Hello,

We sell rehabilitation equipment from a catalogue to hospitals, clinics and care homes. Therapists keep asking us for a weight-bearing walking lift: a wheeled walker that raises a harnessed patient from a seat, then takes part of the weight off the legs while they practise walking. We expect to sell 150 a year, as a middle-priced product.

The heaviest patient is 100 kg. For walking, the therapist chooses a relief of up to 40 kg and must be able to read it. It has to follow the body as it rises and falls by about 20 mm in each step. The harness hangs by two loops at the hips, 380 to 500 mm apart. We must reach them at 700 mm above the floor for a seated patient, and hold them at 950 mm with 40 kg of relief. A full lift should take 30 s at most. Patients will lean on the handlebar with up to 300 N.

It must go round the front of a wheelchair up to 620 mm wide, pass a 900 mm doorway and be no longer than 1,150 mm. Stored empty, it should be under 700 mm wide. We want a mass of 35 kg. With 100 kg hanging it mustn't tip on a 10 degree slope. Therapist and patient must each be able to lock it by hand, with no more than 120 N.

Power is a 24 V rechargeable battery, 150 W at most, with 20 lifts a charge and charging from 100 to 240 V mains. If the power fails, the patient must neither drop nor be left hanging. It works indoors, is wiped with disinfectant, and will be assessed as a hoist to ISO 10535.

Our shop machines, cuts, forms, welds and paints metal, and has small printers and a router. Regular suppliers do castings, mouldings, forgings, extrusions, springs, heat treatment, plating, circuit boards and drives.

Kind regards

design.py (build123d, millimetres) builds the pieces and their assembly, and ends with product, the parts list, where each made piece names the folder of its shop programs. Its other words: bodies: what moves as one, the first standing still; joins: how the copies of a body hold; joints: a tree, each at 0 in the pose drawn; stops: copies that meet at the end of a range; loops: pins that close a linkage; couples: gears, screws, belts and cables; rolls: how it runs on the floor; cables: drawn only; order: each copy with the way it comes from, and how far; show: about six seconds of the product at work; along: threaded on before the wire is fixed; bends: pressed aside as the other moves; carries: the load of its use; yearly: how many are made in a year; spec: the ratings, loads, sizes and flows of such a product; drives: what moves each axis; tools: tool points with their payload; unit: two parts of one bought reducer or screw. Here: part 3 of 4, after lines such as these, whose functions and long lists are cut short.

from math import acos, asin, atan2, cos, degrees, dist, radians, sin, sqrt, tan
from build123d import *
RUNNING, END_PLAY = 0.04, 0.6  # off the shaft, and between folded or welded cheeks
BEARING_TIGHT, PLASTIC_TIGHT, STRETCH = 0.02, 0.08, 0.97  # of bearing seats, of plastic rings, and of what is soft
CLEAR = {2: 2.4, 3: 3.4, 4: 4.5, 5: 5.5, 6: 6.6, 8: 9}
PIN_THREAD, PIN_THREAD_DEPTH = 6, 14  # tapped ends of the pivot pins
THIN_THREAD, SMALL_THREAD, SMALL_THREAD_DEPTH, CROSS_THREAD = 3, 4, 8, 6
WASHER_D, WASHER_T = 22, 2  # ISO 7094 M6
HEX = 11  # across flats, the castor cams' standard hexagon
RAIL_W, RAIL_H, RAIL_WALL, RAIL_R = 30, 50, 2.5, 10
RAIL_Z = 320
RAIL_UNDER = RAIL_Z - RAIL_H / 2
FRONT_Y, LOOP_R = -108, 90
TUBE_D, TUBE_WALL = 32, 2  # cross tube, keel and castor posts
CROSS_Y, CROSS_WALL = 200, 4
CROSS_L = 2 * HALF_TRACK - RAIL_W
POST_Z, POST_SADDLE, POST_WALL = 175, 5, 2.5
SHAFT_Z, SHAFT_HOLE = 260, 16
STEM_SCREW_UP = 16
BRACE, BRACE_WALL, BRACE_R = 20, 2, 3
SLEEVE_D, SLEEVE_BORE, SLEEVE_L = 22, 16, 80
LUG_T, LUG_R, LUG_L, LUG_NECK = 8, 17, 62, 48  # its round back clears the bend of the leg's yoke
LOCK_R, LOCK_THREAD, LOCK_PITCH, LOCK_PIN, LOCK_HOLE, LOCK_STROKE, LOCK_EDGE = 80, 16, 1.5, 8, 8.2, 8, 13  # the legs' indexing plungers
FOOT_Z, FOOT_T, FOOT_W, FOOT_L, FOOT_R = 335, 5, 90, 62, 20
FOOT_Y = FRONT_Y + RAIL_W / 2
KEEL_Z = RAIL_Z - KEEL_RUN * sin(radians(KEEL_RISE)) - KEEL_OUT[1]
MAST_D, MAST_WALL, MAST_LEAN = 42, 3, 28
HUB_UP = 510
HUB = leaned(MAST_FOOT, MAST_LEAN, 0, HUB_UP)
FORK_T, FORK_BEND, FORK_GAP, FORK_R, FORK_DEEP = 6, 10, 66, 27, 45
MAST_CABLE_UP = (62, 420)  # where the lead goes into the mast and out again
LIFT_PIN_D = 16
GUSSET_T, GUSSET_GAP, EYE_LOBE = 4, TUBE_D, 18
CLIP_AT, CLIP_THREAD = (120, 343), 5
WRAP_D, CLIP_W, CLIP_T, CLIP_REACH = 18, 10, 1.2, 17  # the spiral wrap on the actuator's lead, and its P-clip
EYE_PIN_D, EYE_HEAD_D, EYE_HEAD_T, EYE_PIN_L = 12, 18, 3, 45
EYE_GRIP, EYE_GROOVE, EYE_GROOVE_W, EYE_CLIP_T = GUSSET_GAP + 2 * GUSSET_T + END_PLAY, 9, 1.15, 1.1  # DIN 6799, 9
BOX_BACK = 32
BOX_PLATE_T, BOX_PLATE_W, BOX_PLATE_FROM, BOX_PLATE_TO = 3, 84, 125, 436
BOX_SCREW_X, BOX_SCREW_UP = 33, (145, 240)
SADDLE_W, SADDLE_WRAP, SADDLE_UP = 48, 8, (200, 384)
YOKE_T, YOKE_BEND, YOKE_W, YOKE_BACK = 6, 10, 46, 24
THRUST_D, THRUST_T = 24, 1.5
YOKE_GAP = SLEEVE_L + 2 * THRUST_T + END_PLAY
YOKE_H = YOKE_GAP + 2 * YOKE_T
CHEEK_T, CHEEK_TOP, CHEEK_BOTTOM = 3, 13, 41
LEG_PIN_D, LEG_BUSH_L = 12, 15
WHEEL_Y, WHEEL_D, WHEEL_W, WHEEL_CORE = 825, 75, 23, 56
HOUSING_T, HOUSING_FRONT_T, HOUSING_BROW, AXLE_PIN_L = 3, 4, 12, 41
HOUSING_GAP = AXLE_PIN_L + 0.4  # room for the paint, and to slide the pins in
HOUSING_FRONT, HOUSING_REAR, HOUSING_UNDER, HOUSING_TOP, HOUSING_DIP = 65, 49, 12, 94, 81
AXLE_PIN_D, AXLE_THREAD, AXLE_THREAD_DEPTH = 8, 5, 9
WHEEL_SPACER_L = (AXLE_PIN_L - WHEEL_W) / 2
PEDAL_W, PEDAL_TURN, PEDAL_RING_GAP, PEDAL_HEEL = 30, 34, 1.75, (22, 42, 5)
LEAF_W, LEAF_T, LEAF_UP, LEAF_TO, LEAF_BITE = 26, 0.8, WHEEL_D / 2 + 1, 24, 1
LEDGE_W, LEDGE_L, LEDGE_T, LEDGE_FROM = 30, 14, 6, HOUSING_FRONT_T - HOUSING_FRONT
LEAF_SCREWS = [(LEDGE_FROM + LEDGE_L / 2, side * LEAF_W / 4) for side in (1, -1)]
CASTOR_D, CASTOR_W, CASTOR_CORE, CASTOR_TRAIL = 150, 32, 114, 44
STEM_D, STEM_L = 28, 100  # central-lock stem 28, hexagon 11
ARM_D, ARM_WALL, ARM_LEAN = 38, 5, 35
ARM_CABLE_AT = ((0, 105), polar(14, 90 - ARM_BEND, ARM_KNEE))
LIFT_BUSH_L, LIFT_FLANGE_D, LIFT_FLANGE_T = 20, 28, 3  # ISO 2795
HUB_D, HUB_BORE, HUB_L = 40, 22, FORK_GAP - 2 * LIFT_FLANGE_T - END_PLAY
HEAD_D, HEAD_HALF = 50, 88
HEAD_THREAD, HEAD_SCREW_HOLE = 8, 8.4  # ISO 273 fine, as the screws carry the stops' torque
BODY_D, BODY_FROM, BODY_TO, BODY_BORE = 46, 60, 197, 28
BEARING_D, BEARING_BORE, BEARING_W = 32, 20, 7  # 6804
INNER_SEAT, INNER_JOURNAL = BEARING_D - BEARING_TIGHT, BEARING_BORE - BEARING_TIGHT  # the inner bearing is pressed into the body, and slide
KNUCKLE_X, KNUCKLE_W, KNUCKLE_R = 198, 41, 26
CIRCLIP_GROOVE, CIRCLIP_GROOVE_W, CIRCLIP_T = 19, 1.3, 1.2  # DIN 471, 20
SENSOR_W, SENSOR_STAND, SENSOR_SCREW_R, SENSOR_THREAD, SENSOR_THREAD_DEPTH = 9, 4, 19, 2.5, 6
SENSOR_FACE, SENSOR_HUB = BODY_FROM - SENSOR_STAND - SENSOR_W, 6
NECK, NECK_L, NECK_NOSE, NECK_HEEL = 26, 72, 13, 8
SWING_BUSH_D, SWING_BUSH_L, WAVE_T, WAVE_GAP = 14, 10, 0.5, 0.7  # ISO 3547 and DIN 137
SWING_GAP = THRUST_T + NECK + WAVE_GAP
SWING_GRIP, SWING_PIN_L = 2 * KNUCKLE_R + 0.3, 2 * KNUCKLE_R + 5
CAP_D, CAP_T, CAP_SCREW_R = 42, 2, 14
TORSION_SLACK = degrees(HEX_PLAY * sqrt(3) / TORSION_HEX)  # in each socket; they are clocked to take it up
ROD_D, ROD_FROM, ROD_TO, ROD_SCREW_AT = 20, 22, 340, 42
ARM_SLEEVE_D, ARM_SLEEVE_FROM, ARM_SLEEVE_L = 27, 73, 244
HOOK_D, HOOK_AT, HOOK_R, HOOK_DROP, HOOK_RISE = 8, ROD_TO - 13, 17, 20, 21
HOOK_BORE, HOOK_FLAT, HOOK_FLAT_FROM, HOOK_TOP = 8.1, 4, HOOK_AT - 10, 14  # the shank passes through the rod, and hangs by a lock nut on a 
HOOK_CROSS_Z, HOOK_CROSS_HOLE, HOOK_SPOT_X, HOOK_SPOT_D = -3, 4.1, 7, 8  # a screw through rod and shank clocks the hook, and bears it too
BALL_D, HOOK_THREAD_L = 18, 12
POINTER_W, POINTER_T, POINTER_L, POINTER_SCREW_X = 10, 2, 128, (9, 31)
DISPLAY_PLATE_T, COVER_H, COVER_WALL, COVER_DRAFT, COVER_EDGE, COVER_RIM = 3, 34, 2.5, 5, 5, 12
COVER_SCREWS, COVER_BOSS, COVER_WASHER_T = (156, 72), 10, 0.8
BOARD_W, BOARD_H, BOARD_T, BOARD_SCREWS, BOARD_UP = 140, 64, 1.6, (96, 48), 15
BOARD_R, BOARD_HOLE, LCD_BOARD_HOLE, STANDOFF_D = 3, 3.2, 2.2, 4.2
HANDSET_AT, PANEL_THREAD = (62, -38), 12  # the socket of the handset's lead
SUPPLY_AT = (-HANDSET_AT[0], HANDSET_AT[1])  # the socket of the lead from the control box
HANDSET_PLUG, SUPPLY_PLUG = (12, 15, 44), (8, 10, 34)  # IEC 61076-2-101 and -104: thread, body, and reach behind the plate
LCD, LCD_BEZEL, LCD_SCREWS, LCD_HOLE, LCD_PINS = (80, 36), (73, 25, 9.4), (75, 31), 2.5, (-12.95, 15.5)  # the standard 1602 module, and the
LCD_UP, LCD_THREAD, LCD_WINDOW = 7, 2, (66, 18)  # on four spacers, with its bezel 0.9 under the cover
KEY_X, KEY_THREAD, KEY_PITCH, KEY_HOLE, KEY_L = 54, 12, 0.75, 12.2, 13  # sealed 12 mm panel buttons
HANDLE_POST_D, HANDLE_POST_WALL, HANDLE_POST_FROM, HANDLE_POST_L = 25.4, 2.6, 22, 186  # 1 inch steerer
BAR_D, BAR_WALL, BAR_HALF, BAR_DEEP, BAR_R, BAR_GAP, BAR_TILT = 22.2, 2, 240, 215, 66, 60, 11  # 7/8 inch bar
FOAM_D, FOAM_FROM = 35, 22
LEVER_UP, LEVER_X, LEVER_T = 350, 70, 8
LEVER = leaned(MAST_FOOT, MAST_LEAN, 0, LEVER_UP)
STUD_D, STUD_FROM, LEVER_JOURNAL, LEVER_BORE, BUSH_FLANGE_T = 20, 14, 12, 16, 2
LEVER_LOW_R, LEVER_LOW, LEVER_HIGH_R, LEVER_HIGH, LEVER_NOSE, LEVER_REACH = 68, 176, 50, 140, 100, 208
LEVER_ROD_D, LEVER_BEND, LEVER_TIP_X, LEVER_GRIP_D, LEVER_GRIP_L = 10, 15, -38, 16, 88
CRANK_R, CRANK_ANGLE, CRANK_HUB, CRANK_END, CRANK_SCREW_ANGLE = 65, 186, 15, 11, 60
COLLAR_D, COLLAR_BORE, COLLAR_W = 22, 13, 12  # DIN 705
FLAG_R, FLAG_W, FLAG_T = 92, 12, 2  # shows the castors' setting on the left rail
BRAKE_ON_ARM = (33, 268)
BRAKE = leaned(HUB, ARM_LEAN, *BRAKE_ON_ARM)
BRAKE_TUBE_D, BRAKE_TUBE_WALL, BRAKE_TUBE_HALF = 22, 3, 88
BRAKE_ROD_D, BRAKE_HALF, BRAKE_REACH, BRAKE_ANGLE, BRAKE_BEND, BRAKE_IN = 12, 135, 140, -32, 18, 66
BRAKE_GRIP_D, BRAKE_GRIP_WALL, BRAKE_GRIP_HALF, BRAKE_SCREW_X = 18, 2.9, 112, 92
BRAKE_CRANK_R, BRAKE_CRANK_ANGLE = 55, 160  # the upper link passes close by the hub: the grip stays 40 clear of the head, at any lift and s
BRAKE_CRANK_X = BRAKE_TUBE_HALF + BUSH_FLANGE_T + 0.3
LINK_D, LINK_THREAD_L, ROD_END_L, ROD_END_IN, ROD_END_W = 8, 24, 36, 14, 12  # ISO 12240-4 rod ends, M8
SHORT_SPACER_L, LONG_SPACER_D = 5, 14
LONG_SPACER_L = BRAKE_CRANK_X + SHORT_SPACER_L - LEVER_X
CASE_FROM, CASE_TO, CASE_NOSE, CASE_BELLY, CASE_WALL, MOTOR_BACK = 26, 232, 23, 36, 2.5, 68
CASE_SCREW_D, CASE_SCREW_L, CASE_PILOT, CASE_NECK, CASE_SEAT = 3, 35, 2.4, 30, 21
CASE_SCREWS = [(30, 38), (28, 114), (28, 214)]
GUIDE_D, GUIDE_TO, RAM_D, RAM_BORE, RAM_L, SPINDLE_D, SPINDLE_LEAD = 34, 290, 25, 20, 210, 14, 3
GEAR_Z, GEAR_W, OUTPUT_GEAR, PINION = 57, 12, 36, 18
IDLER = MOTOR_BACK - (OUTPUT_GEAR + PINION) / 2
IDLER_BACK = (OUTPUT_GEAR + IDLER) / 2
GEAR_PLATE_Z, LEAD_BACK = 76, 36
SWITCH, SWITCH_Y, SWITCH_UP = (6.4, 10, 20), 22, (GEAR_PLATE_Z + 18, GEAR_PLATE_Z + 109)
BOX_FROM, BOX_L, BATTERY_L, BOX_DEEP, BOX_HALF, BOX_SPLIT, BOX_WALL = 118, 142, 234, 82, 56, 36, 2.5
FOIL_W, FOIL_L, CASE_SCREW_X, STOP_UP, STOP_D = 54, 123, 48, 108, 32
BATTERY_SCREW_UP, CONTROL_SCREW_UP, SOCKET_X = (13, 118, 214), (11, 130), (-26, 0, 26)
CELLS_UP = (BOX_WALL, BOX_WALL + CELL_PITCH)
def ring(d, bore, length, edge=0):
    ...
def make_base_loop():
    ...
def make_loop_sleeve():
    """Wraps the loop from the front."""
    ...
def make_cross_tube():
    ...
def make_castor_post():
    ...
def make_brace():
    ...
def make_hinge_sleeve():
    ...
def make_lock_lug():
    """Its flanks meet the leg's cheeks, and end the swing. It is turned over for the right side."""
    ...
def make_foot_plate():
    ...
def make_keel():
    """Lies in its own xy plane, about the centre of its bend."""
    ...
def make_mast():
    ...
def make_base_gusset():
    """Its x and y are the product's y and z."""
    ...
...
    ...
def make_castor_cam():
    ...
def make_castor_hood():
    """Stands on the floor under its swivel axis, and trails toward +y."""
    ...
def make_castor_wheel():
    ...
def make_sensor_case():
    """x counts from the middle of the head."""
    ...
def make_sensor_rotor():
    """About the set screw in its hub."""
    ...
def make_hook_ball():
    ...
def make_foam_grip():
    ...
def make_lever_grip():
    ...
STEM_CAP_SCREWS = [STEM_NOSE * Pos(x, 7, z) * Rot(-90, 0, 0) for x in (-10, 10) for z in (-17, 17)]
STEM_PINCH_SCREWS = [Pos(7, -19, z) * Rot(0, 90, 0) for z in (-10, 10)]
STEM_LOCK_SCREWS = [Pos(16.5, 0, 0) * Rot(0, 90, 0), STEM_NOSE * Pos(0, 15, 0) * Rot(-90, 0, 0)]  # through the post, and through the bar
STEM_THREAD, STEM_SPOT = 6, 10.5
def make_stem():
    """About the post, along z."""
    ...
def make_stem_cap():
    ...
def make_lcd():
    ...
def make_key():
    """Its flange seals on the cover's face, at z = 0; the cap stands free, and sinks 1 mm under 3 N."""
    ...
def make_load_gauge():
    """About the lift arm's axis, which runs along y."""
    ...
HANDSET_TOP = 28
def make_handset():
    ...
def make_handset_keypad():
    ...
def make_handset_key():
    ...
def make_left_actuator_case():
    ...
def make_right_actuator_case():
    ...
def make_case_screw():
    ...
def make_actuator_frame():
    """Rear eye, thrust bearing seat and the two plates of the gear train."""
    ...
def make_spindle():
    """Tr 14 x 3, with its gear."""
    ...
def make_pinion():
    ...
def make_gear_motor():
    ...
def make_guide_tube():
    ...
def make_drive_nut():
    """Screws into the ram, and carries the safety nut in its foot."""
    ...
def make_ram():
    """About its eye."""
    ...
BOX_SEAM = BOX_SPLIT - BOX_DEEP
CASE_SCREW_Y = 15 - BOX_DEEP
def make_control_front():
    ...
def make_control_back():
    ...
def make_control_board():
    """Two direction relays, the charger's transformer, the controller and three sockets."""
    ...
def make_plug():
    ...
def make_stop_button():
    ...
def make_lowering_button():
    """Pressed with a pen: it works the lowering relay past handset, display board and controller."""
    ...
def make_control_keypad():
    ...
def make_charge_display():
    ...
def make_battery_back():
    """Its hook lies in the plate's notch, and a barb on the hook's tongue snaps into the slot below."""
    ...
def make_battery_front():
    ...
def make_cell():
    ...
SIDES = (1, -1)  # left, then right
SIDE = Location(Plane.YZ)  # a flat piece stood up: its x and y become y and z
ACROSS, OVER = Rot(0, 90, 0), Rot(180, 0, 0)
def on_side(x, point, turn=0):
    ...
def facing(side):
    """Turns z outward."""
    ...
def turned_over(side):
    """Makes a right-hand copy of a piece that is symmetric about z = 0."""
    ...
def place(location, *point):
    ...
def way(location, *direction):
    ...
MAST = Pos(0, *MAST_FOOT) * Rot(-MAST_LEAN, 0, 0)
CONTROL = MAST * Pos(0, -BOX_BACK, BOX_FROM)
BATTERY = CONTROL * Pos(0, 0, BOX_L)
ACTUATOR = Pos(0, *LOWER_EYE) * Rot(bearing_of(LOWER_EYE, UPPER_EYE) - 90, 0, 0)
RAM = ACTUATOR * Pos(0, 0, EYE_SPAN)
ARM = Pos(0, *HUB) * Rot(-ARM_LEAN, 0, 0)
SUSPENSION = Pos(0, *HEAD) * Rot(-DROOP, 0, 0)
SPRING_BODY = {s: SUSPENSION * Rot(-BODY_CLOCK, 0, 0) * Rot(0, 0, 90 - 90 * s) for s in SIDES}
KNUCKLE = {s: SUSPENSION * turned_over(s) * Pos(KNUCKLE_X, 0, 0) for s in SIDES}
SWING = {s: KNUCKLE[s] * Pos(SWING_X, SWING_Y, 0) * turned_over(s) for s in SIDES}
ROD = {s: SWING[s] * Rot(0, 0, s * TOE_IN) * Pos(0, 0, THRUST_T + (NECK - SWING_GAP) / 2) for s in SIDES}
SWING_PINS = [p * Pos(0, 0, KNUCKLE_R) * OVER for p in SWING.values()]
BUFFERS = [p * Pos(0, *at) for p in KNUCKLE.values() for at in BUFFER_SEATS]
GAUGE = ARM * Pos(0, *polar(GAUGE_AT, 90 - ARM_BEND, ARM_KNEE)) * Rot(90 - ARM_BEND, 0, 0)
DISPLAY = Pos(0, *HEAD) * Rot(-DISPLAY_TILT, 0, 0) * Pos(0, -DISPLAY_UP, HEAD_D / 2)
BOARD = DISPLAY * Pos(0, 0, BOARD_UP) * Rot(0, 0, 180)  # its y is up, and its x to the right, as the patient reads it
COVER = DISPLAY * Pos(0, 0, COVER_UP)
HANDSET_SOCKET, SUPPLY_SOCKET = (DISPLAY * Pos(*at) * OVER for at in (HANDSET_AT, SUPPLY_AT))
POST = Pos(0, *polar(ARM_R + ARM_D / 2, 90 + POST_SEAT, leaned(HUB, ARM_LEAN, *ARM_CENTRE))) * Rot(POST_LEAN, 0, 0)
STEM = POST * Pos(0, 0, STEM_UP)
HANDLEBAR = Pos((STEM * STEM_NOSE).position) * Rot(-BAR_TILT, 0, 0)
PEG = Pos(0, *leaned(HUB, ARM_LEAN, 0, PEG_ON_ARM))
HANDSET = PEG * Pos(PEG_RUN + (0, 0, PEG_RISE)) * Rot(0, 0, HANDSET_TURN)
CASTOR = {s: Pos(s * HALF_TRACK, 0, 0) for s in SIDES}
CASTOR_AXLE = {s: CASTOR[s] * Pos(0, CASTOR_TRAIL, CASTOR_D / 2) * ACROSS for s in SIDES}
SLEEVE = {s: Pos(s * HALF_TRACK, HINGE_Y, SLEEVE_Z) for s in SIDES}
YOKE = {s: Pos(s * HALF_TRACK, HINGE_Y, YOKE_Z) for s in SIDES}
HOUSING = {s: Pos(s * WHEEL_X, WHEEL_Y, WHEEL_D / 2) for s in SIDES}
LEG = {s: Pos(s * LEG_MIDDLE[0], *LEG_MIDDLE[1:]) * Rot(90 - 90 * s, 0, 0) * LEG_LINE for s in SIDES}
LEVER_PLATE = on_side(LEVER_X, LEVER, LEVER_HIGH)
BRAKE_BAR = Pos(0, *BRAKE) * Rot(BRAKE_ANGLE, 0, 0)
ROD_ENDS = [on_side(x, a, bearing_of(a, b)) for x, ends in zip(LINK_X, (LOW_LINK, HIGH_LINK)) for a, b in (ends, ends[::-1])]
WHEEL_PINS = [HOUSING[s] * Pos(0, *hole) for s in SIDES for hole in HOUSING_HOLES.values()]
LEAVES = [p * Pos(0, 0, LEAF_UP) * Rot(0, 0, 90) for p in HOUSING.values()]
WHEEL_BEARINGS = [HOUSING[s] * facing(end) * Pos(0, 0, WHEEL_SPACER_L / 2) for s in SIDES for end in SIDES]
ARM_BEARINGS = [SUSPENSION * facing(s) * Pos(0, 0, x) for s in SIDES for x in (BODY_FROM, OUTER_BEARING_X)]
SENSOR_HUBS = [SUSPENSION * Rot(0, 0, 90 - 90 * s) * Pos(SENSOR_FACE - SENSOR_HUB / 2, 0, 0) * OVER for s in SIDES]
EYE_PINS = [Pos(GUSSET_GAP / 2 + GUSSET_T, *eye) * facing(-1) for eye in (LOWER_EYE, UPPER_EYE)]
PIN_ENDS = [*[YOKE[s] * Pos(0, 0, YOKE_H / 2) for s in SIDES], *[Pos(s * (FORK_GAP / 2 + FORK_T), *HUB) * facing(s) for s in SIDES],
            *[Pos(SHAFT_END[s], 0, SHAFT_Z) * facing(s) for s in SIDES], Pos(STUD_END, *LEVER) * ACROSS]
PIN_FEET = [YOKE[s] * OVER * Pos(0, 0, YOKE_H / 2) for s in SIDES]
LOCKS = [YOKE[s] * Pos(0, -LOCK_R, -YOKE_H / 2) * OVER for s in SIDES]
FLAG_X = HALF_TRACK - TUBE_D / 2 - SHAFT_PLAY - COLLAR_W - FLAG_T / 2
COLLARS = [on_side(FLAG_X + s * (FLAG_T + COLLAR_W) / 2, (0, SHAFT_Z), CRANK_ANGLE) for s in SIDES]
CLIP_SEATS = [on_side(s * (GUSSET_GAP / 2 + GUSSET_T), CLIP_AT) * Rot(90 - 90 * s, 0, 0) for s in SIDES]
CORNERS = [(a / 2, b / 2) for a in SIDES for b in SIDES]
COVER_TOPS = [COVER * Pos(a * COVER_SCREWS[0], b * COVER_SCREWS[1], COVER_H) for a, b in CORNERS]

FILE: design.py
LCD_FEET = [BOARD * Pos(a * LCD_SCREWS[0], b * LCD_SCREWS[1]) for a, b in CORNERS]
KEYS = [COVER * Pos(-s * KEY_X, 0, COVER_H) for s in SIDES]
ACTUATOR_SCREWS = [ACTUATOR * Pos(CASE_SEAT, y, z) * ACROSS for y, z in CASE_SCREWS]
SOCKETS = [CONTROL * Pos(x, BOX_SEAM - 10, 0) for x in SOCKET_X]  # head, actuator and the charger's mains lead
GROMMETS = [*[MAST * Pos(-MAST_D / 2, 0, up) * facing(-1) for up in MAST_CABLE_UP], *[ARM * Pos(-ARM_D / 2, *at) * facing(-1) for at in ARM_CABLE_AT],
            *[DISPLAY * Pos(*at, DISPLAY_PLATE_T) for at in PLATE_HOLES]]


def case_screws(unit, heights):
    return [unit * Pos(s * CASE_SCREW_X, CASE_SCREW_Y, z) * Rot(90, 0, 0) for s in SIDES for z in heights]


def copies(piece, places):
    return [p * piece for p in places]


if __name__ == "__main__":
    assembly = Compound(children=[
        Pos(0, 0, RAIL_Z) * make_base_loop(),  # Base loop-1
        Pos(0, FRONT_Y - RAIL_W / 2, RAIL_Z) * make_loop_sleeve(),  # Loop sleeve-1
        Pos(-CROSS_L / 2, CROSS_Y, RAIL_Z) * ACROSS * make_cross_tube(),  # Cross tube-1
        *copies(make_castor_post(), [CASTOR[s] * Pos(0, 0, POST_Z) for s in SIDES]),  # Castor post
        *copies(make_brace(), [CASTOR[s] * Pos(0, 0, RAIL_UNDER - BRACE / 2) for s in SIDES]),  # Brace
        *copies(make_hinge_sleeve(), SLEEVE.values()),  # Hinge sleeve
        *copies(make_lock_lug(), [SLEEVE[s] * Pos(0, 0, LUG_T / 2) * turned_over(s) * Pos(0, 0, -LUG_T / 2) for s in SIDES]),  # Lock lug
        Pos(0, FOOT_Y, FOOT_Z - FOOT_T) * make_foot_plate(),  # Foot plate-1
        on_side(0, (0, KEEL_Z)) * make_keel(),  # Keel-1
        MAST * make_mast(),  # Mast-1
        *copies(make_base_gusset(), [on_side(x, (0, 0)) for x in (GUSSET_GAP / 2, -GUSSET_GAP / 2 - GUSSET_T)]),  # Base gusset
        MAST * Pos(0, 0, HUB_UP) * make_mast_fork(),  # Mast fork-1
        *copies(make_box_saddle(), [MAST * Pos(0, 0, up) for up in SADDLE_UP]),  # Box saddle
        MAST * Pos(0, BOX_PLATE_T - BOX_BACK, 0) * Rot(90, 0, 0) * make_box_plate(),  # Box plate-1
        Pos(0, *LEVER) * ACROSS * make_lever_stud(),  # Lever stud-1
        *copies(ring(SLEEVE_BORE, LEG_PIN_D, LEG_BUSH_L, 0.3), [SLEEVE[s] * Pos(0, 0, z) for s in SIDES for z in (SLEEVE_L - LEG_BUSH_L, 0)]),  # Leg bush
        CLIP_SEATS[1] * make_cable_clip(),  # Cable clip-1
        *copies(button_screw(CLIP_THREAD, 8), [CLIP_SEATS[0], CLIP_SEATS[1] * Pos(0, 0, 2 * CLIP_T)]),  # Clip screw

        *copies(make_castor_stem(), [CASTOR[s] * Pos(0, 0, POST_Z) for s in SIDES]),  # Castor stem
        *copies(make_castor_cam(), [CASTOR[s] * Pos(0, 0, SHAFT_Z) for s in SIDES]),  # Castor cam
        *copies(make_castor_hood(), CASTOR.values()),  # Castor hood
        *copies(make_castor_wheel(), CASTOR_AXLE.values()),  # Castor wheel
        *copies(tyre(CASTOR_D, CASTOR_CORE, CASTOR_W, 11), CASTOR_AXLE.values()),  # Castor tyre
        *copies(cap_screw(6, 10), [CASTOR[s] * Pos(0, -TUBE_D / 2, POST_Z + STEM_SCREW_UP) * Rot(90, 0, 0) for s in SIDES]),  # Castor screw

        *copies(make_leg_yoke(), YOKE.values()),  # Leg yoke
        *copies(make_leg_cheek(), [p * on_side(x, (0, 0)) for p in YOKE.values() for x in (YOKE_W / 2, -YOKE_W / 2 - CHEEK_T)]),  # Leg cheek
        *copies(make_leg_tube(), LEG.values()),  # Leg tube
        *copies(make_wheel_front(), [p * Pos(0, HOUSING_FRONT_T - HOUSING_FRONT, 0) * Rot(90, 0, 0) for p in HOUSING.values()]),  # Wheel front
        *copies(make_wheel_cheek(), [p * on_side(x, (0, 0)) for p in HOUSING.values() for x in (HOUSING_GAP / 2, -HOUSING_GAP / 2 - HOUSING_T)]),  # Wheel cheek
        *copies(make_leg_pin(), [YOKE[s] * Pos(0, 0, -YOKE_H / 2) for s in SIDES]),  # Leg pin
        *copies(ring(THRUST_D, LEG_PIN_D + 0.2, THRUST_T), [YOKE[s] * Pos(0, 0, z) for s in SIDES for z in (YOKE_GAP / 2 - THRUST_T, -YOKE_GAP / 2)]),  # Thrust washer
        *copies(make_plunger_body(), LOCKS),  # Plunger body
        *copies(make_plunger_pin(), LOCKS),  # Plunger pin
        *copies(make_wheel_pin(), [p * ACROSS * Pos(0, 0, -AXLE_PIN_L / 2) for p in WHEEL_PINS]),  # Wheel pin
        *copies(button_screw(AXLE_THREAD, 10), [p * facing(end) * Pos(0, 0, HOUSING_GAP / 2 + HOUSING_T) for p in WHEEL_PINS for end in SIDES]),  # Wheel screw
        *copies(make_wheel_spacer(), [HOUSING[s] * ACROSS * Pos(0, 0, z) for s in SIDES for z in (WHEEL_W / 2, -WHEEL_SPACER_L / 2, -AXLE_PIN_L / 2)]),  # Wheel spacer
        *copies(ring(12.5, AXLE_PIN_D, 7), WHEEL_BEARINGS),  # Wheel bearing inner
        *copies(ring(22, 13, 7, 0.3), WHEEL_BEARINGS),  # Wheel bearing outer
        *copies(make_rear_wheel(), [p * ACROSS for p in HOUSING.values()]),  # Rear wheel
        *copies(tyre(WHEEL_D, WHEEL_CORE, WHEEL_W, 6), [p * ACROSS for p in HOUSING.values()]),  # Rear tyre
        *copies(make_leaf_ledge(), [p * Pos(0, 0, -LEDGE_T) for p in LEAVES]),  # Leaf ledge
        *copies(make_brake_leaf(), LEAVES),  # Brake leaf
        *copies(button_screw(SMALL_THREAD, 6), [p * Pos(*at, LEAF_T) for p in LEAVES for at in LEAF_SCREWS]),  # Leaf screw
        *copies(make_pedal(), [p * SIDE for p in WHEEL_PINS[1::3]]),  # Pedal
        *copies(Torus(AXLE_PIN_D / 2 + 1, 1), [p * ACROSS * Pos(0, 0, (HOUSING_GAP - PEDAL_RING_GAP) / 2) for p in WHEEL_PINS[1::3]]),  # Pedal friction ring

        ARM * SIDE * make_lift_arm(),  # Lift arm-1
        Pos(-HUB_L / 2, *HUB) * ACROSS * make_hub(),  # Hub-1
        *copies(make_arm_gusset(), [ARM * on_side(x, (0, 0)) for x in (GUSSET_GAP / 2, -GUSSET_GAP / 2 - GUSSET_T)]),  # Arm gusset
        *copies(make_brake_lug(), [ARM * on_side(x, BRAKE_ON_ARM) for x in (GUSSET_GAP / 2, -GUSSET_GAP / 2 - GUSSET_T)]),  # Brake lug
        Pos(-BRAKE_TUBE_HALF, *BRAKE) * ACROSS * make_brake_tube(),  # Brake tube-1
        SUSPENSION * make_head_tube(),  # Head tube-1
        DISPLAY * make_display_plate(),  # Display plate-1
        POST * make_post_stub(),  # Post stub-1
        PEG * make_handset_peg(),  # Handset peg-1
        GAUGE * make_load_gauge(),  # Load gauge-1
        *copies(flanged_bush(LIFT_PIN_D, HUB_BORE, LIFT_BUSH_L - LIFT_FLANGE_T, LIFT_FLANGE_D, LIFT_FLANGE_T), [Pos(s * HUB_L / 2, *HUB) * facing(-s) for s in SIDES]),  # Lift bush

        Pos(-FORK_GAP / 2 - FORK_T, *HUB) * ACROSS * make_lift_pin(),  # Lift pin-1
        *copies(ring(WASHER_D, CLEAR[PIN_THREAD], WASHER_T), PIN_ENDS + PIN_FEET),  # Pin washer
        *copies(button_screw(PIN_THREAD, 12), [p * Pos(0, 0, WASHER_T) for p in PIN_ENDS]),  # Pin screw
        *copies(cap_screw(PIN_THREAD, 12), [p * Pos(0, 0, WASHER_T) for p in PIN_FEET]),  # Pin foot screw

        ACTUATOR * make_actuator_frame(),  # Actuator frame-1
        ACTUATOR * make_left_actuator_case(),  # Left actuator case-1
        ACTUATOR * make_right_actuator_case(),  # Right actuator case-1
        *copies(make_case_screw(), ACTUATOR_SCREWS),  # Actuator case screw
        ACTUATOR * make_guide_tube(),  # Actuator guide tube-1
        ACTUATOR * Pos(0, MOTOR_BACK, GEAR_PLATE_Z) * make_gear_motor(),  # Actuator motor-1
        ACTUATOR * Pos(0, MOTOR_BACK, GEAR_Z) * make_pinion(),  # Actuator pinion-1
        ACTUATOR * Pos(0, IDLER_BACK, GEAR_Z - 0.9) * ring(IDLER - 0.2, 8.06, GEAR_PLATE_Z - GEAR_Z - 4.2),  # Actuator idler-1
        ACTUATOR * make_spindle(),  # Actuator spindle-1
        ACTUATOR * Pos(0, 0, GEAR_Z - 11) * ring(32, 12.06, 9.95, 0.5),  # Actuator thrust bearing-1
        RAM * Pos(0, 0, -RAM_L) * make_drive_nut(),  # Actuator nut-1
        RAM * Pos(0, 0, -RAM_L - 38) * ring(RAM_D, SPINDLE_D + 0.3, 10),  # Actuator safety nut-1
        RAM * make_ram(),  # Actuator ram-1
        *copies(Box(*SWITCH), [ACTUATOR * Pos(0, SWITCH_Y, z) for z in SWITCH_UP]),  # Actuator limit switch
        *copies(make_eye_pin(), EYE_PINS),  # Eye pin
        *copies(make_e_clip(), [p * Pos(0, 0, EYE_GRIP) for p in EYE_PINS]),  # Eye clip

        CONTROL * make_control_back(),  # Control box back-1
        CONTROL * make_control_front(),  # Control box front-1
        CONTROL * make_control_board(),  # Control board-1
        CONTROL * make_control_keypad(),  # Control keypad-1
        CONTROL * make_charge_display(),  # Charge display-1
        CONTROL * Pos(0, -BOX_DEEP, STOP_UP) * Rot(90, 0, 0) * make_stop_button(),  # Stop button-1
        CONTROL * make_lowering_button(),  # Lowering button-1
        *copies(make_case_screw(), case_screws(CONTROL, CONTROL_SCREW_UP)),  # Control case screw
        *copies(make_plug(), SOCKETS[:2]),  # Control plug
        *copies(button_screw(5, 10), [MAST * Pos(s * BOX_SCREW_X, BOX_PLATE_T - BOX_BACK, up) * Rot(-90, 0, 0) for s in SIDES for up in BOX_SCREW_UP]),  # Box screw
        BATTERY * make_battery_back(),  # Battery back-1
        BATTERY * make_battery_front(),  # Battery front-1
        *copies(make_cell(), [BATTERY * Pos(0, 0, z) for z in CELLS_UP]),  # Battery cell
        *copies(make_case_screw(), case_screws(BATTERY, BATTERY_SCREW_UP)),  # Battery case screw

        *copies(make_spring_body(), SPRING_BODY.values()),  # Spring body
        *copies(button_screw(HEAD_THREAD, 12), [SUSPENSION * radial(x, angle, HEAD_D / 2) for x, angle in HEAD_SCREWS]),  # Head screw
        *copies(ring(23.8, BEARING_BORE, BEARING_W), ARM_BEARINGS),  # Arm bearing inner
        *copies(ring(BEARING_D, 24.3, BEARING_W, 0.3), ARM_BEARINGS),  # Arm bearing outer
        *copies(make_arm_axle(), [SUSPENSION * facing(s) for s in SIDES]),  # Arm axle
        *copies(make_circlip(), [SUSPENSION * facing(s) * Pos(0, 0, BODY_FROM - CIRCLIP_T) for s in SIDES]),  # Circlip
        *copies(make_sensor_case(), SPRING_BODY.values()),  # Sensor case
        *copies(make_sensor_rotor(), SENSOR_HUBS),  # Sensor rotor
        *copies(set_screw(3, 3), [p * Pos(0, 0, INNER_JOURNAL / 2 + 3) for p in SENSOR_HUBS]),  # Rotor screw
        *copies(cap_screw(SENSOR_THREAD, 18), [p * Pos(SENSOR_FACE, 0, end * SENSOR_SCREW_R) * facing(-1) for p in SPRING_BODY.values() for end in SIDES]),  # Sensor screw
        *copies(make_torsion_bar(), [SUSPENSION * Rot(TORSION_SLACK, 0, 0) * turned_over(s) for s in SIDES]),  # Torsion bar
        *copies(make_knuckle(), KNUCKLE.values()),  # Knuckle
        *copies(make_buffer(), BUFFERS),  # Buffer
        *copies(make_knuckle_cap(), [p * Pos(KNUCKLE_W, 0, 0) * SIDE for p in KNUCKLE.values()]),  # Knuckle cap
        *copies(button_screw(4, 8), [p * Pos(KNUCKLE_W + CAP_T, end * CAP_SCREW_R, 0) * ACROSS for p in KNUCKLE.values() for end in SIDES]),  # Cap screw
        *copies(make_pointer(), [KNUCKLE[s] * Pos(0, 0, -s * (KNUCKLE_R + POINTER_T / 2) - POINTER_T / 2) for s in SIDES]),  # Pointer
        *copies(button_screw(4, 8), [KNUCKLE[s] * Pos(x, 0, 0) * turned_over(-s) * Pos(0, 0, KNUCKLE_R + POINTER_T) for s in SIDES for x in POINTER_SCREW_X]),  # Pointer screw
        *copies(ring(SWING_BUSH_D, EYE_PIN_D, SWING_BUSH_L), [p * turned_over(end) * Pos(0, 0, SWING_GAP / 2) for p in SWING.values() for end in SIDES]),  # Swing bush
        *copies(make_arm_root(), [ROD[s] * turned_over(s) for s in SIDES]),  # Arm root
        *copies(ring(THRUST_D, EYE_PIN_D + 0.2, THRUST_T), [p * Pos(0, 0, -SWING_GAP / 2) for p in SWING.values()]),  # Swing washer
        *copies(ring(THRUST_D, 13, WAVE_T), [p * Pos(0, 0, NECK / 2) for p in ROD.values()]),  # Wave washer
        *copies(make_swing_pin(), SWING_PINS),  # Swing pin
        *copies(make_e_clip(), [p * Pos(0, 0, SWING_GRIP) for p in SWING_PINS]),  # Swing clip
        *copies(set_screw(SMALL_THREAD, 6), [ROD[s] * facing(s) * Pos(0, 0, (EYE_PIN_D - RUNNING) / 2 + 6) for s in SIDES]),  # Swing screw
        *copies(make_arm_rod(), ROD.values()),  # Arm rod
        *copies(button_screw(6, 10), [p * Pos(0, ROD_SCREW_AT, 0) * turned_over(end) * Pos(0, 0, NECK / 2) for p in ROD.values() for end in SIDES]),  # Rod screw
        *copies(ring(ARM_SLEEVE_D, STRETCH * ROD_D, ARM_SLEEVE_L, 1), [p * Pos(0, ARM_SLEEVE_FROM, 0) * Rot(-90, 0, 0) for p in ROD.values()]),  # Arm sleeve
        *copies(make_hook(), [p * Pos(0, HOOK_AT, 0) * SIDE for p in ROD.values()]),  # Hook
        *copies(button_screw(SMALL_THREAD, 16), [p * Pos(HOOK_SPOT_X, HOOK_AT, HOOK_CROSS_Z) * ACROSS for p in ROD.values()]),  # Hook screw
        *copies(make_lock_nut(), [p * Pos(0, HOOK_AT, HOOK_FLAT) for p in ROD.values()]),  # Hook nut
        *copies(make_hook_ball(), [p * Pos(0, HOOK_AT + HOOK_TIP[0], HOOK_TIP[1] - 2) for p in ROD.values()]),  # Hook ball

        DISPLAY * Pos(0, 0, DISPLAY_PLATE_T) * make_display_gasket(),  # Display gasket-1
        COVER * make_display_cover(),  # Display cover-1
        COVER * Pos(0, 0, COVER_H) * make_display_foil(),  # Display foil-1
        *copies(ring(9, 4.3, COVER_WASHER_T), COVER_TOPS),  # Cover washer
        *copies(button_screw(SMALL_THREAD, 40), [p * Pos(0, 0, COVER_WASHER_T) for p in COVER_TOPS]),  # Cover screw
        *copies(ring(STANDOFF_D, 3, BOARD_UP), [DISPLAY * Pos(a * BOARD_SCREWS[0], b * BOARD_SCREWS[1]) for a, b in CORNERS]),  # Standoff
        BOARD * make_display_board(),  # Display board-1
        *copies(button_screw(3, 6), [BOARD * Pos(a * BOARD_SCREWS[0], b * BOARD_SCREWS[1], BOARD_T) for a, b in CORNERS]),  # Board screw
        BOARD * Pos(0, 0, BOARD_T) * make_lcd(),  # Display module-1
        *copies(ring(4, CLEAR[LCD_THREAD], LCD_UP), [p * Pos(0, 0, BOARD_T) for p in LCD_FEET]),  # Module spacer
        *copies(cap_screw(LCD_THREAD, 16), [p * Pos(0, 0, LCD_UP + 2 * BOARD_T) for p in LCD_FEET]),  # Module screw
        *copies(thin_nut(LCD_THREAD, 4, 1.6), [p * OVER for p in LCD_FEET]),  # Module nut
        *copies(make_key(), KEYS),  # Display key
        *copies(thin_nut(KEY_THREAD, 14, 2), [p * Pos(0, 0, -COVER_WALL) * OVER for p in KEYS]),  # Key nut
        HANDSET_SOCKET * panel_socket(HANDSET_PLUG[0]),  # Handset socket-1
        HANDSET_SOCKET * screw_plug(*HANDSET_PLUG),  # Handset plug-1
        SUPPLY_SOCKET * panel_socket(SUPPLY_PLUG[0]),  # Supply socket-1
        SUPPLY_SOCKET * screw_plug(*SUPPLY_PLUG),  # Supply plug-1
        *copies(thin_nut(PANEL_THREAD, 17, 5), [DISPLAY * Pos(*at, DISPLAY_PLATE_T) for at in (HANDSET_AT, SUPPLY_AT)]),  # Socket nut
        *copies(make_grommet(), GROMMETS),  # Grommet

        POST * Pos(0, 0, HANDLE_POST_FROM) * make_handle_post(),  # Handle post-1
        POST * Pos(0, 0, HANDLE_POST_FROM + HANDLE_POST_L) * end_plug(HANDLE_POST_D - 2 * HANDLE_POST_WALL, HANDLE_POST_D + 1, head=6),  # Post plug-1
        STEM * make_stem(),  # Stem-1
        STEM * make_stem_cap(),  # Stem cap-1
        *copies(cap_screw(STEM_THREAD, 20), [STEM * p for p in STEM_CAP_SCREWS + STEM_PINCH_SCREWS]),  # Stem screw
        *copies(cap_screw(STEM_THREAD, 35), [STEM * p for p in STEM_LOCK_SCREWS]),  # Stem lock screw
        HANDLEBAR * make_handlebar(),  # Handlebar-1
        *copies(make_foam_grip(), [HANDLEBAR * turned_over(s) for s in SIDES]),  # Foam grip
        *copies(end_plug(BAR_D - 2 * BAR_WALL, FOAM_D - 2), [HANDLEBAR * Pos(s * BAR_GAP, BAR_DEEP, 0) * facing(-s) for s in SIDES]),  # Bar plug
        HANDSET * make_handset(),  # Handset-1
        HANDSET * make_handset_keypad(),  # Handset keypad-1
        *copies(make_handset_key(), [HANDSET * Pos(s * 9, 0, HANDSET_TOP - 34) for s in SIDES]),  # Handset key

        on_side(0, (0, SHAFT_Z), CRANK_ANGLE) * make_brake_shaft(),  # Brake shaft-1
        on_side(LEVER_X, (0, SHAFT_Z), CRANK_ANGLE) * make_shaft_crank(),  # Shaft crank-1
        on_side(LEVER_X + LEVER_T / 2, (0, SHAFT_Z), CRANK_ANGLE + CRANK_SCREW_ANGLE) * Rot(-90, 0, 0) * Pos(0, 0, HEX / 2 + 10) * set_screw(4, 10),  # Crank screw-1
        *copies(make_shaft_collar(), COLLARS),  # Shaft collar
        *copies(set_screw(CROSS_THREAD, 6), [p * Rot(-90, 0, 0) * Pos(0, 0, HEX / 2 + 6) for p in COLLARS]),  # Collar screw
        on_side(FLAG_X - FLAG_T / 2, (0, SHAFT_Z)) * make_brake_flag(),  # Brake flag-1
        LEVER_PLATE * make_lever_plate(),  # Lever plate-1
        LEVER_PLATE * flanged_bush(LEVER_JOURNAL, LEVER_BORE, LEVER_T, 26, BUSH_FLANGE_T),  # Lever bush-1
        LEVER_PLATE * Pos(0, 0, LEVER_T / 2) * make_lever_rod(),  # Lever rod-1
        LEVER_PLATE * Pos(LEVER_REACH, 0, LEVER_TIP_X - LEVER_X) * make_lever_grip(),  # Lever grip-1
        *copies(flanged_bush(BRAKE_ROD_D + 0.1, BRAKE_TUBE_D - 2 * BRAKE_TUBE_WALL, 15, BRAKE_TUBE_D, BUSH_FLANGE_T), [Pos(s * BRAKE_TUBE_HALF, *BRAKE) * facing(-s) for s in SIDES]),  # Brake bush
        *copies(make_brake_bar(), [BRAKE_BAR * turned_over(s) for s in SIDES]),  # Brake bar
        on_side(BRAKE_CRANK_X, BRAKE, BRAKE_CRANK_ANGLE) * make_bar_crank(),  # Bar crank-1
        on_side(-BRAKE_CRANK_X - LEVER_T, BRAKE) * make_bar_collar(),  # Bar collar-1
        BRAKE_BAR * Pos(0, BRAKE_REACH, 0) * make_brake_grip(),  # Brake grip-1
        *copies(set_screw(THIN_THREAD, 3), [BRAKE_BAR * Pos(s * BRAKE_SCREW_X, BRAKE_REACH, -BRAKE_GRIP_D / 2) * OVER for s in SIDES]),  # Grip screw
        ROD_ENDS[0] * Pos(ROD_END_L - ROD_END_IN, 0, 0) * make_lower_link(),  # Lower link-1
        ROD_ENDS[2] * Pos(ROD_END_L - ROD_END_IN, 0, 0) * make_upper_link(),  # Upper link-1
        *copies(make_rod_end(), ROD_ENDS),  # Rod end
        *copies(make_rod_end_ball(), ROD_ENDS),  # Rod end ball
        *copies(thin_nut(LINK_D, 13, 4), [p * Pos(ROD_END_L, 0, 0) * ACROSS for p in ROD_ENDS]),  # Link nut
        *copies(make_short_spacer(), [ROD_ENDS[k] * Pos(0, 0, -ROD_END_W / 2 - SHORT_SPACER_L) for k in (0, 1, 3)]),  # Short spacer
        ROD_ENDS[2] * Pos(0, 0, -ROD_END_W / 2 - LONG_SPACER_L) * make_long_spacer(),  # Long spacer-1
        *copies(button_screw(LINK_D, 25), [ROD_ENDS[k] * Pos(0, 0, ROD_END_W / 2) for k in (0, 1, 3)]),  # Link screw
        ROD_ENDS[2] * Pos(0, 0, ROD_END_W / 2) * button_screw(LINK_D, 45),  # Long link screw-1
    ])

BLUE, BLACK, WHITE, GREY = "#1b3f8f paint", "black plastic", "white plastic", "#d3d6da plastic"
S355, S235, STAINLESS, ALLOY = "structural steel S355", "mild steel S235", "stainless steel 304", "aluminium 7075-T6"
ACTUATOR_UNIT = "sealed linear actuator 24 V 6 A, 10 kN, with gearbox, self-locking lead screw, limit switches and manual lowering, IP54"
CONTROL_UNIT = "patient lift control box 24 V 10 A, with charger, direction relays, latching stop button, emergency lowering button and plug-in leads"
BATTERY_UNIT = "patient lift battery pack 24 V 2.9 Ah, sealed lead-acid, with 15 A fuse and snap-on hook"
CASTOR_UNIT = "central-lock swivel castor 150 x 32, stem 28, hexagon 11 cam with three detents"
PLUNGER_UNIT = "spring-loaded indexing plunger, pin 8, stroke 8, short thread M16 x 1.5, self-returning"
HANDSET_UNIT, STEM_UNIT = "two-key hold-to-run handset 24 V, with coiled four-core lead and M12 plug", "BMX stem 25.4 x 75 for a 22.2 bar, supplied drilled for two locking screws"
KEY_UNIT = "sealed momentary push button 12 mm, 36 V 0.1 A, IP67, with its panel seal, two flying leads and plug"
SENSOR_UNIT, ROD_END_UNIT, WHEEL_UNIT = "hollow-shaft potentiometer 10k, 20 bore", "rod end ISO 12240-4, female M8", "polyurethane wheel 75 x 23 for two 608 bearings"


def made(material, finish, *names, **words):
    return {n: {"folder": n.lower().replace(" ", "_"), "material": material, "finish": finish, **words} for n in names}


def bought(name, finish, material, grams, **words):
    return {"bought": name, "finish": finish, "material": material, "grams": grams, **words}


def standard(name, *names, finish="zinc steel"):
    return {n: {"bought": name, "finish": finish} for n in names}


def thread(d, start, end, male=False, pitch=None):
    return {"male": male, "d": d, "pitch": pitch or {3: 0.5, 5: 0.8, 6: 1, 8: 1.25, LOCK_THREAD: LOCK_PITCH, 12: 1.5, 20: 1.5}[d], "from": list(start), "to": list(end)}


def connector(use, plug, socket, d):
    """A four-pole screw connector; the two are of different sizes, and can't be swapped."""
    coupling = (d, (0, 0, SOCKET_FLANGE + 1), (0, 0, SOCKET_END))
    return {f"{use} socket": bought(socket, "nickel", "brass", 14, threads=[thread(PANEL_THREAD, (0, 0, 0), (0, 0, -9), True), thread(*coupling, True, 1)]),
            f"{use} plug": bought(plug, GREY, "TPU", d, threads=[thread(*coupling, False, 1)])}


SELF_TAPPING = [{**thread(CASE_SCREW_D, (0, 0, 0), (0, 0, -CASE_SCREW_L), True), "pitch": -1}]
pieces = {
    **made(S355, BLUE, "Base loop", "Cross tube", "Keel", "Mast", "Base gusset", "Mast fork", "Leg tube", "Lift arm", "Hub", "Arm gusset", "Head tube", "Post stub", "Hinge sleeve", "Lever stud"),
    **made(S355, BLUE, "Leg yoke", "Leg cheek", "Wheel front", "Wheel cheek", "Leaf ledge", "Lock lug", "Handset peg"),
    **made("spring steel", "zinc steel", "Brake leaf", flexible=True),
    **made(S235, BLUE, "Castor post", "Brace", "Foot plate", "Loop sleeve", "Box saddle", "Box plate", "Brake lug", "Brake tube", "Display plate"),
    **made("alloy steel 42CrMo4", "zinc steel", "Leg pin", "Lift pin", "Eye pin", "Swing pin", "Wheel pin", "Brake shaft"),  # from quenched and tempered bar
    **made("steel C45", "zinc steel", "Arm axle"),
    **made("stainless steel 303", "stainless steel", "Wheel spacer", "Short spacer", "Long spacer"),
    **made(STAINLESS, "stainless steel", "Knuckle cap", "Pointer", "Shaft crank", "Brake flag", "Lower link", "Upper link", "Handle post"),
    **made("alloy steel 42CrMo4", "nickel", "Hook", threads=[thread(HOOK_D, (x, y, 0), (x, y - HOOK_THREAD_L, 0), True) for x, y in ((0, HOOK_TOP), HOOK_TIP)]),
    **made("alloy steel 42CrMo4", "blackened steel", "Torsion bar"),
    **made(ALLOY, "aluminium", "Knuckle", "Arm root", "Arm rod"),
    **made("aluminium 6061-T6", "aluminium", "Spring body"),
    **made(S355, "chrome", "Bar crank", "Bar collar", "Lever plate", "Lever rod", "Brake bar"),
    **made(S355, "black paint", "Handlebar", "Brake grip"),
    **made("PA6-GF30", BLACK, "Pedal"),
    **made("ABS", "#c3c7cd plastic", "Display cover"),
    **made("foam", "black rubber", "Display gasket"),
    **made("PET", "clear", "Display foil", flexible=True),
    **made("FR4", "green", "Display board"),
    **standard("ISO7380 M3x6", "Board screw"),
    **standard("ISO7380 M4x40", "Cover screw"),
    **standard("ISO7380 M4x6", "Leaf screw"),
    **standard("ISO7380 M4x8", "Cap screw", "Pointer screw"),
    **standard("ISO7380 M4x16", "Hook screw"),
    **standard("ISO7380 M5x8", "Clip screw"),
    **standard("ISO7380 M5x10", "Wheel screw", "Box screw"),
    **standard("ISO7380 M6x10", "Rod screw"),
    **standard("ISO7380 M6x12", "Pin screw"),
    **standard("ISO7380 M8x12", "Head screw"),
    **standard("ISO7380 M8x25", "Link screw"),
    **standard("ISO7380 M8x45", "Long link screw"),
    **standard("ISO4762 M2x16", "Module screw"),
    **standard("ISO4762 M2.5x18", "Sensor screw"),
    **standard("ISO4762 M6x10", "Castor screw"),
    **standard("ISO4762 M6x12", "Pin foot screw"),
    **standard("ISO4762 M6x20", "Stem screw"),
    **standard("ISO4762 M6x35", "Stem lock screw"),
    **standard("ISO4026 M3x3", "Rotor screw", "Grip screw"),
    **standard("ISO4026 M4x6", "Swing screw"),
    **standard("ISO4026 M4x10", "Crank screw"),
    **standard("ISO4026 M6x6", "Collar screw"),
    **standard("ISO4032 M2", "Module nut"),
    **standard("ISO7040 M8", "Hook nut"),
    **standard("ISO4035 M8", "Link nut"),
    **standard("ORING 8x2", "Pedal friction ring", finish="black rubber"),
    **standard("DIN6799 9", "Eye clip", "Swing clip"),
    **standard("DIN137 M12", "Wave washer"),
    **standard("NYLON M4", "Cover washer", finish=WHITE),
    **standard("BEARING 608", "Wheel bearing inner", "Wheel bearing outer", finish="steel"),
    **standard("BEARING 6804", "Arm bearing inner", "Arm bearing outer", finish="steel"),
    **standard("STANDOFF M3x15", "Standoff"),
    **connector("Handset", "four-pole M12 plug, moulded on the handset's lead", "four-pole M12 panel socket IP67, with flying leads", HANDSET_PLUG[0]),
    **connector("Supply", "four-pole M8 plug, moulded on the lead from the control box", "four-pole M8 panel socket IP67, with flying leads", SUPPLY_PLUG[0]),
    "Socket nut": bought("lock nut M12 x 1.5", GREY, "PA6", 1, threads=[thread(PANEL_THREAD, (0, 0, 0), (0, 0, 5))]),
    "Shaft collar": bought("set collar DIN 705, 13 x 22 x 12", "zinc steel", "steel", 22, threads=[thread(CROSS_THREAD, (0, COLLAR_BORE / 2, 0), (0, COLLAR_D / 2, 0))]),
    "Buffer": bought("polyurethane round cord 6 x 6, 90 Shore A", "#d98a2b rubber", "TPU", 0.2),
    "Cable clip": bought("nylon P-clip 18 x 10, for M5", WHITE, "PA6", 1.5),
    "Pin washer": bought("large washer ISO 7094 M6", "stainless steel", STAINLESS, 5),
    "Circlip": bought("circlip DIN 471, 20", "blackened steel", "spring steel", 1, flexible=True),
    "Plunger body": bought(PLUNGER_UNIT, "zinc steel", "steel", 26, threads=[thread(LOCK_THREAD, (0, 0, 0), (0, 0, -PLUNGER_NOSE), True)]),
    "Plunger pin": bought(PLUNGER_UNIT, BLACK, "steel", 28),
    **dict.fromkeys(("Thrust washer", "Swing washer"), bought("plastic thrust washer 12 x 24 x 1.5", WHITE, "acetal (POM)", 0.7)),
    "Grommet": bought("slit push-in grommet for a 14 hole, bore 5", "black rubber", "rubber", 1.5),
    "Swing bush": bought("PTFE-lined steel bush ISO 3547, 12 x 14 x 10", "steel", "steel", 3),
    "Leg bush": bought("sintered bronze bush 12 x 16 x 15", "bronze", "sintered bronze", 9),
    "Lift bush": bought("flanged sintered bronze bush ISO 2795, 16 x 22 x 20", "bronze", "sintered bronze", 28),
    "Lever bush": bought("flanged plastic bush 12 x 16 x 8", BLACK, "acetal (POM)", 2),
    "Brake bush": bought("flanged plastic bush 12 x 16 x 15", WHITE, "acetal (POM)", 3),
    "Rod end": bought(ROD_END_UNIT, "zinc steel", "steel", 36, threads=[thread(LINK_D, (ROD_END_L, 0, 0), (ROD_END_L - ROD_END_IN - 3, 0, 0))]),
    "Rod end ball": bought(ROD_END_UNIT, "chrome", "steel", 10),
    "Castor stem": bought(CASTOR_UNIT, WHITE, "steel", 330, threads=[thread(6, (0, -STEM_D / 2, STEM_SCREW_UP), (0, -3, STEM_SCREW_UP))]),
    "Castor cam": bought(CASTOR_UNIT, "zinc steel", "steel", 22),
    "Castor hood": bought(CASTOR_UNIT, "#e6e6e4 plastic", "PA6-GF30", 380),
    "Castor wheel": bought(CASTOR_UNIT, "#e6e6e4 plastic", "PA6", 160),
    "Castor tyre": bought(CASTOR_UNIT, "#34373a rubber", "TPU", 150),
    "Rear wheel": bought(WHEEL_UNIT, "#3a3d42 plastic", "PA6-GF30", 65),
    "Rear tyre": bought(WHEEL_UNIT, "#8d9094 rubber", "TPU", 48),
    "Actuator frame": bought(ACTUATOR_UNIT, "aluminium", "aluminium A380", 320),
    "Left actuator case": bought(ACTUATOR_UNIT, GREY, "ABS V0", 110),
    "Right actuator case": bought(ACTUATOR_UNIT, GREY, "ABS V0", 110),
    "Actuator case screw": bought(ACTUATOR_UNIT, "zinc steel", "steel", 2.4, threads=SELF_TAPPING),
    "Actuator guide tube": bought(ACTUATOR_UNIT, GREY, "steel", 350),
    "Actuator motor": bought(ACTUATOR_UNIT, "zinc steel", "steel", 1700),
    "Actuator pinion": bought(ACTUATOR_UNIT, "steel", "steel", 32),
    "Actuator idler": bought(ACTUATOR_UNIT, "steel", "steel", 140),
    "Actuator spindle": bought(ACTUATOR_UNIT, "steel", "steel", 280),
    "Actuator thrust bearing": bought(ACTUATOR_UNIT, "steel", "steel", 37),
    "Actuator nut": bought(ACTUATOR_UNIT, WHITE, "acetal (POM)", 27, threads=[thread(RAM_BORE, (0, 0, 0), (0, 0, 12), True)]),
    "Actuator safety nut": bought(ACTUATOR_UNIT, "brass", "brass", 28),
    "Actuator ram": bought(ACTUATOR_UNIT, "chrome", "steel", 410, threads=[thread(RAM_BORE, (0, 0, -RAM_L), (0, 0, 15 - RAM_L))]),
    "Actuator limit switch": bought(ACTUATOR_UNIT, BLACK, "PBT-GF30", 2),
    "Control box back": bought(CONTROL_UNIT, "#35383c plastic", "ABS V0", 100,
                               threads=[thread(5, (s * BOX_SCREW_X, 0, z - BOX_FROM), (s * BOX_SCREW_X, -10, z - BOX_FROM)) for s in SIDES for z in BOX_SCREW_UP]),
    "Control box front": bought(CONTROL_UNIT, "#e2e4e7 plastic", "ABS V0", 80),
    "Control board": bought(CONTROL_UNIT, "green plastic", "FR4", 330),
    "Control keypad": bought(CONTROL_UNIT, "#1f6fc4 plastic", "PET", 3),
    "Charge display": bought(CONTROL_UNIT, BLACK, "PC", 1),
    "Stop button": bought(CONTROL_UNIT, "#e5352b plastic", "PA6", 45),
    "Lowering button": bought(CONTROL_UNIT, BLACK, "PA6", 1),
    "Control case screw": bought(CONTROL_UNIT, "zinc steel", "steel", 2.4, threads=SELF_TAPPING),
    "Control plug": bought(CONTROL_UNIT, GREY, "PVC", 8),
    "Battery back": bought(BATTERY_UNIT, "#35383c plastic", "ABS V0", 150),
    "Battery front": bought(BATTERY_UNIT, "#e2e4e7 plastic", "ABS V0", 145),
    "Battery cell": bought(BATTERY_UNIT, BLACK, "ABS", 1200),
    "Battery case screw": bought(BATTERY_UNIT, "zinc steel", "steel", 2.4, threads=SELF_TAPPING),
    "Handset": bought(HANDSET_UNIT, WHITE, "ABS", 110),
    "Handset keypad": bought(HANDSET_UNIT, "#e8384a plastic", "PET", 4),
    "Handset key": bought(HANDSET_UNIT, WHITE, "PET", 1),
    "Sensor case": bought(SENSOR_UNIT, BLACK, "PBT-GF30", 12),
    "Sensor rotor": bought(SENSOR_UNIT, "aluminium", "aluminium 6061-T6", 8, threads=[thread(3, (0, 0, BEARING_BORE / 2), (0, 0, 13))]),
    "Load gauge": bought("bonded foil strain gauge, full bridge 1k, potted, with screened four-core lead and plug", BLUE, "TPU", 4),
    "Display module": bought("LCD module 1602, 16 x 2, 80 x 36, 5 V, on one 16-pin header", "#5f7a55 plastic", "glass", 32),
    "Module spacer": bought("nylon spacer 4 x 7, for M2", WHITE, "PA6", 0.1),
    "Display key": bought(KEY_UNIT, "#30343a plastic", "PA6", 4, threads=[thread(KEY_THREAD, (0, 0, 0), (0, 0, -KEY_L), True, KEY_PITCH)]),
    "Key nut": bought("panel nut M12 x 0.75", "nickel", "brass", 1, threads=[thread(KEY_THREAD, (0, 0, 0), (0, 0, 2), False, KEY_PITCH)]),
    "Stem": bought(STEM_UNIT, "black paint", "aluminium 6061-T6", 140,
                   threads=[thread(STEM_THREAD, place(p, 0, 0, -a), place(p, 0, 0, -b))
                            for places, a, b in ((STEM_CAP_SCREWS, 8, 23), (STEM_PINCH_SCREWS, 8, 22), (STEM_LOCK_SCREWS[:1], 29, 34.2), (STEM_LOCK_SCREWS[1:], 26, 39)) for p in places]),
    "Stem cap": bought(STEM_UNIT, "black paint", "aluminium 6061-T6", 22),
    "Foam grip": bought("NBR foam grip tube 22 x 35 x 570", "#2c2d30 rubber", "foam", 55),
    "Arm sleeve": bought("NBR foam grip tube 20 x 27 x 244", "#202123 rubber", "foam", 12),
    "Lever grip": bought("push-on grip 10 x 16 x 88", "black rubber", "TPE", 14),
    "Hook ball": bought("ball knob 18, M8", BLACK, "PA6", 3, threads=[thread(HOOK_D, (0, 0, -8), (0, 0, 3))]),
    "Bar plug": bought("ribbed tube plug for 22.2 x 2", BLACK, "TPE", 4),
    "Post plug": bought("ribbed tube plug for 25.4 x 2.6", BLACK, "TPE", 4),
}

HAND = {1: "left", -1: "right"}
X, Y, Z, BACK_X, DOWN = [1, 0, 0], [0, 1, 0], [0, 0, 1], [-1, 0, 0], [0, 0, -1]


def named(piece, *numbers):
    return [f"{piece}-{n}" for n in numbers]


def ones(*names):
    return [f"{n}-1" for n in names]

def every(piece, count):
    return named(piece, *range(1, count + 1))


def of(side, *names, each=1):
    """The copies on the left (1) or right (-1) of pieces that have so many on each side."""
    return [f"{n}-{k + 1 + each * (side < 0)}" for n in names for k in range(each)]


def both(function):
    return [item for side in SIDES for item in function(side)]


def put(what, direction=None, travel=40):
    what = [what] if isinstance(what, str) else list(what)
    return {"put": what, "from": list(direction), "travel": travel} if direction else {"put": what}


def each_put(piece, places, travel=30, first=1):
    """Copies that each come along their own z."""
    return [put(f"{piece}-{k}", way(p, 0, 0, 1), travel) for k, p in enumerate(places, first)]


def group(name, *steps):
    return {"group": name, "steps": list(steps)}


def outward(side):
    return [side, 0, 0]


ACTUATOR_FIXED = [*ones("Actuator frame", "Left actuator case", "Right actuator case", "Actuator guide tube", "Actuator motor", "Actuator thrust bearing"), *every("Actuator case screw", 3), *every("Actuator limit switch", 2)]
ACTUATOR_RAM = ones("Actuator ram", "Actuator nut", "Actuator safety nut")
CONTROL_PARTS = [*ones("Control box back", "Control box front", "Control board", "Control keypad", "Charge display", "Stop button", "Lowering button"), *every("Control case screw", 4), *every("Control plug", 2)]
BATTERY_PARTS = [*ones("Battery back", "Battery front"), *every("Battery cell", 2), *every("Battery case screw", 6)]
HANDSET_PARTS = [*ones("Handset", "Handset keypad"), *every("Handset key", 2)]
PIN_END = {"leg": {1: 1, -1: 2}, "lift": {1: 3, -1: 4}, "shaft": {1: 5, -1: 6}, "lever": 7, "foot": {1: 8, -1: 9}}


def pin_end(k):
    return [f"Pin washer-{k}", f"Pin screw-{k}" if k <= len(PIN_ENDS) else f"Pin foot screw-{k - len(PIN_ENDS)}"]


def close_pin(k):
    return [put(copy, way((PIN_ENDS + PIN_FEET)[k - 1], 0, 0, 1), 20) for copy in pin_end(k)]


bodies = {
    "frame": ["Base loop-1"],
    "lift arm": [*ones("Lift arm", "Hub", "Brake tube", "Head tube", "Display plate", "Post stub", "Handset peg", "Load gauge", "Display gasket", "Display cover", "Display foil", "Display board", "Display module",
                       "Handset socket", "Handset plug", "Supply socket", "Supply plug", "Handle post", "Post plug", "Stem", "Stem cap", "Handlebar"), *HANDSET_PARTS,
                 *both(lambda s: of(s, "Arm gusset", "Brake lug", "Lift bush", "Brake bush", "Spring body", "Sensor case", "Torsion bar", "Display key", "Key nut", "Socket nut", "Stem lock screw", "Foam grip", "Bar plug")),
                 *both(lambda s: of(s, "Arm bearing outer", "Sensor screw", "Head screw", "Cover washer", "Cover screw", "Standoff", "Board screw", "Module spacer", "Module screw", "Module nut", each=2)),
                 *every("Stem screw", 6), *every("Grommet", len(GROMMETS))[2:], "Eye pin-2", "Eye clip-2"],
    "actuator": ACTUATOR_FIXED,
    "ram": ACTUATOR_RAM,
    "spindle": ["Actuator spindle-1"],
    "idler": ["Actuator idler-1"],
    "pinion": ["Actuator pinion-1"],
    "brake shaft": [*ones("Brake shaft", "Shaft crank", "Crank screw", "Brake flag"), *both(lambda s: of(s, "Castor cam", "Shaft collar", "Collar screw") + pin_end(PIN_END["shaft"][s])), "Rod end ball-2", "Short spacer-2", "Link screw-2"],
    "brake lever": [*ones("Lever plate", "Lever bush", "Lever rod", "Lever grip", "Short spacer", "Link screw", "Long spacer", "Long link screw"), *named("Rod end ball", 1, 3)],
    "lower link": ["Lower link-1", *named("Rod end", 1, 2), *named("Link nut", 1, 2)],
    "upper link": ["Upper link-1", *named("Rod end", 3, 4), *named("Link nut", 3, 4)],
    "brake bar": [*every("Brake bar", 2), *ones("Bar crank", "Bar collar", "Brake grip"), *every("Grip screw", 2), "Rod end ball-4", "Short spacer-3", "Link screw-3"],
}
for s, hand in HAND.items():
    bodies |= {
        f"{hand} knuckle": [*of(s, "Knuckle", "Arm axle", "Circlip", "Sensor rotor", "Rotor screw", "Knuckle cap", "Pointer"),
                            *of(s, "Arm bearing inner", "Cap screw", "Pointer screw", "Swing bush", each=2), *of(s, "Buffer", each=4)],
        f"{hand} arm": [*of(s, "Arm root", "Swing pin", "Swing clip", "Swing screw", "Swing washer", "Wave washer", "Arm rod", "Arm sleeve", "Hook", "Hook screw", "Hook nut", "Hook ball"), *of(s, "Rod screw", each=2)],
        f"{hand} leg": [*of(s, "Leg tube", "Leg yoke", "Wheel front", "Leaf ledge", "Brake leaf", "Leg pin", "Plunger body", "Pedal friction ring"), *of(s, "Wheel pin", "Wheel spacer", each=3), *of(s, "Wheel screw", each=6),
                        *of(s, "Leg cheek", "Wheel cheek", "Wheel bearing inner", "Thrust washer", "Leaf screw", each=2), *pin_end(PIN_END["leg"][s]), *pin_end(PIN_END["foot"][s])],
        f"{hand} plunger": of(s, "Plunger pin"),
        f"{hand} rear wheel": [*of(s, "Rear wheel", "Rear tyre"), *of(s, "Wheel bearing outer", each=2)],
        f"{hand} pedal": of(s, "Pedal"),
        f"{hand} castor": of(s, "Castor hood"),
        f"{hand} castor wheel": of(s, "Castor wheel", "Castor tyre"),
    }
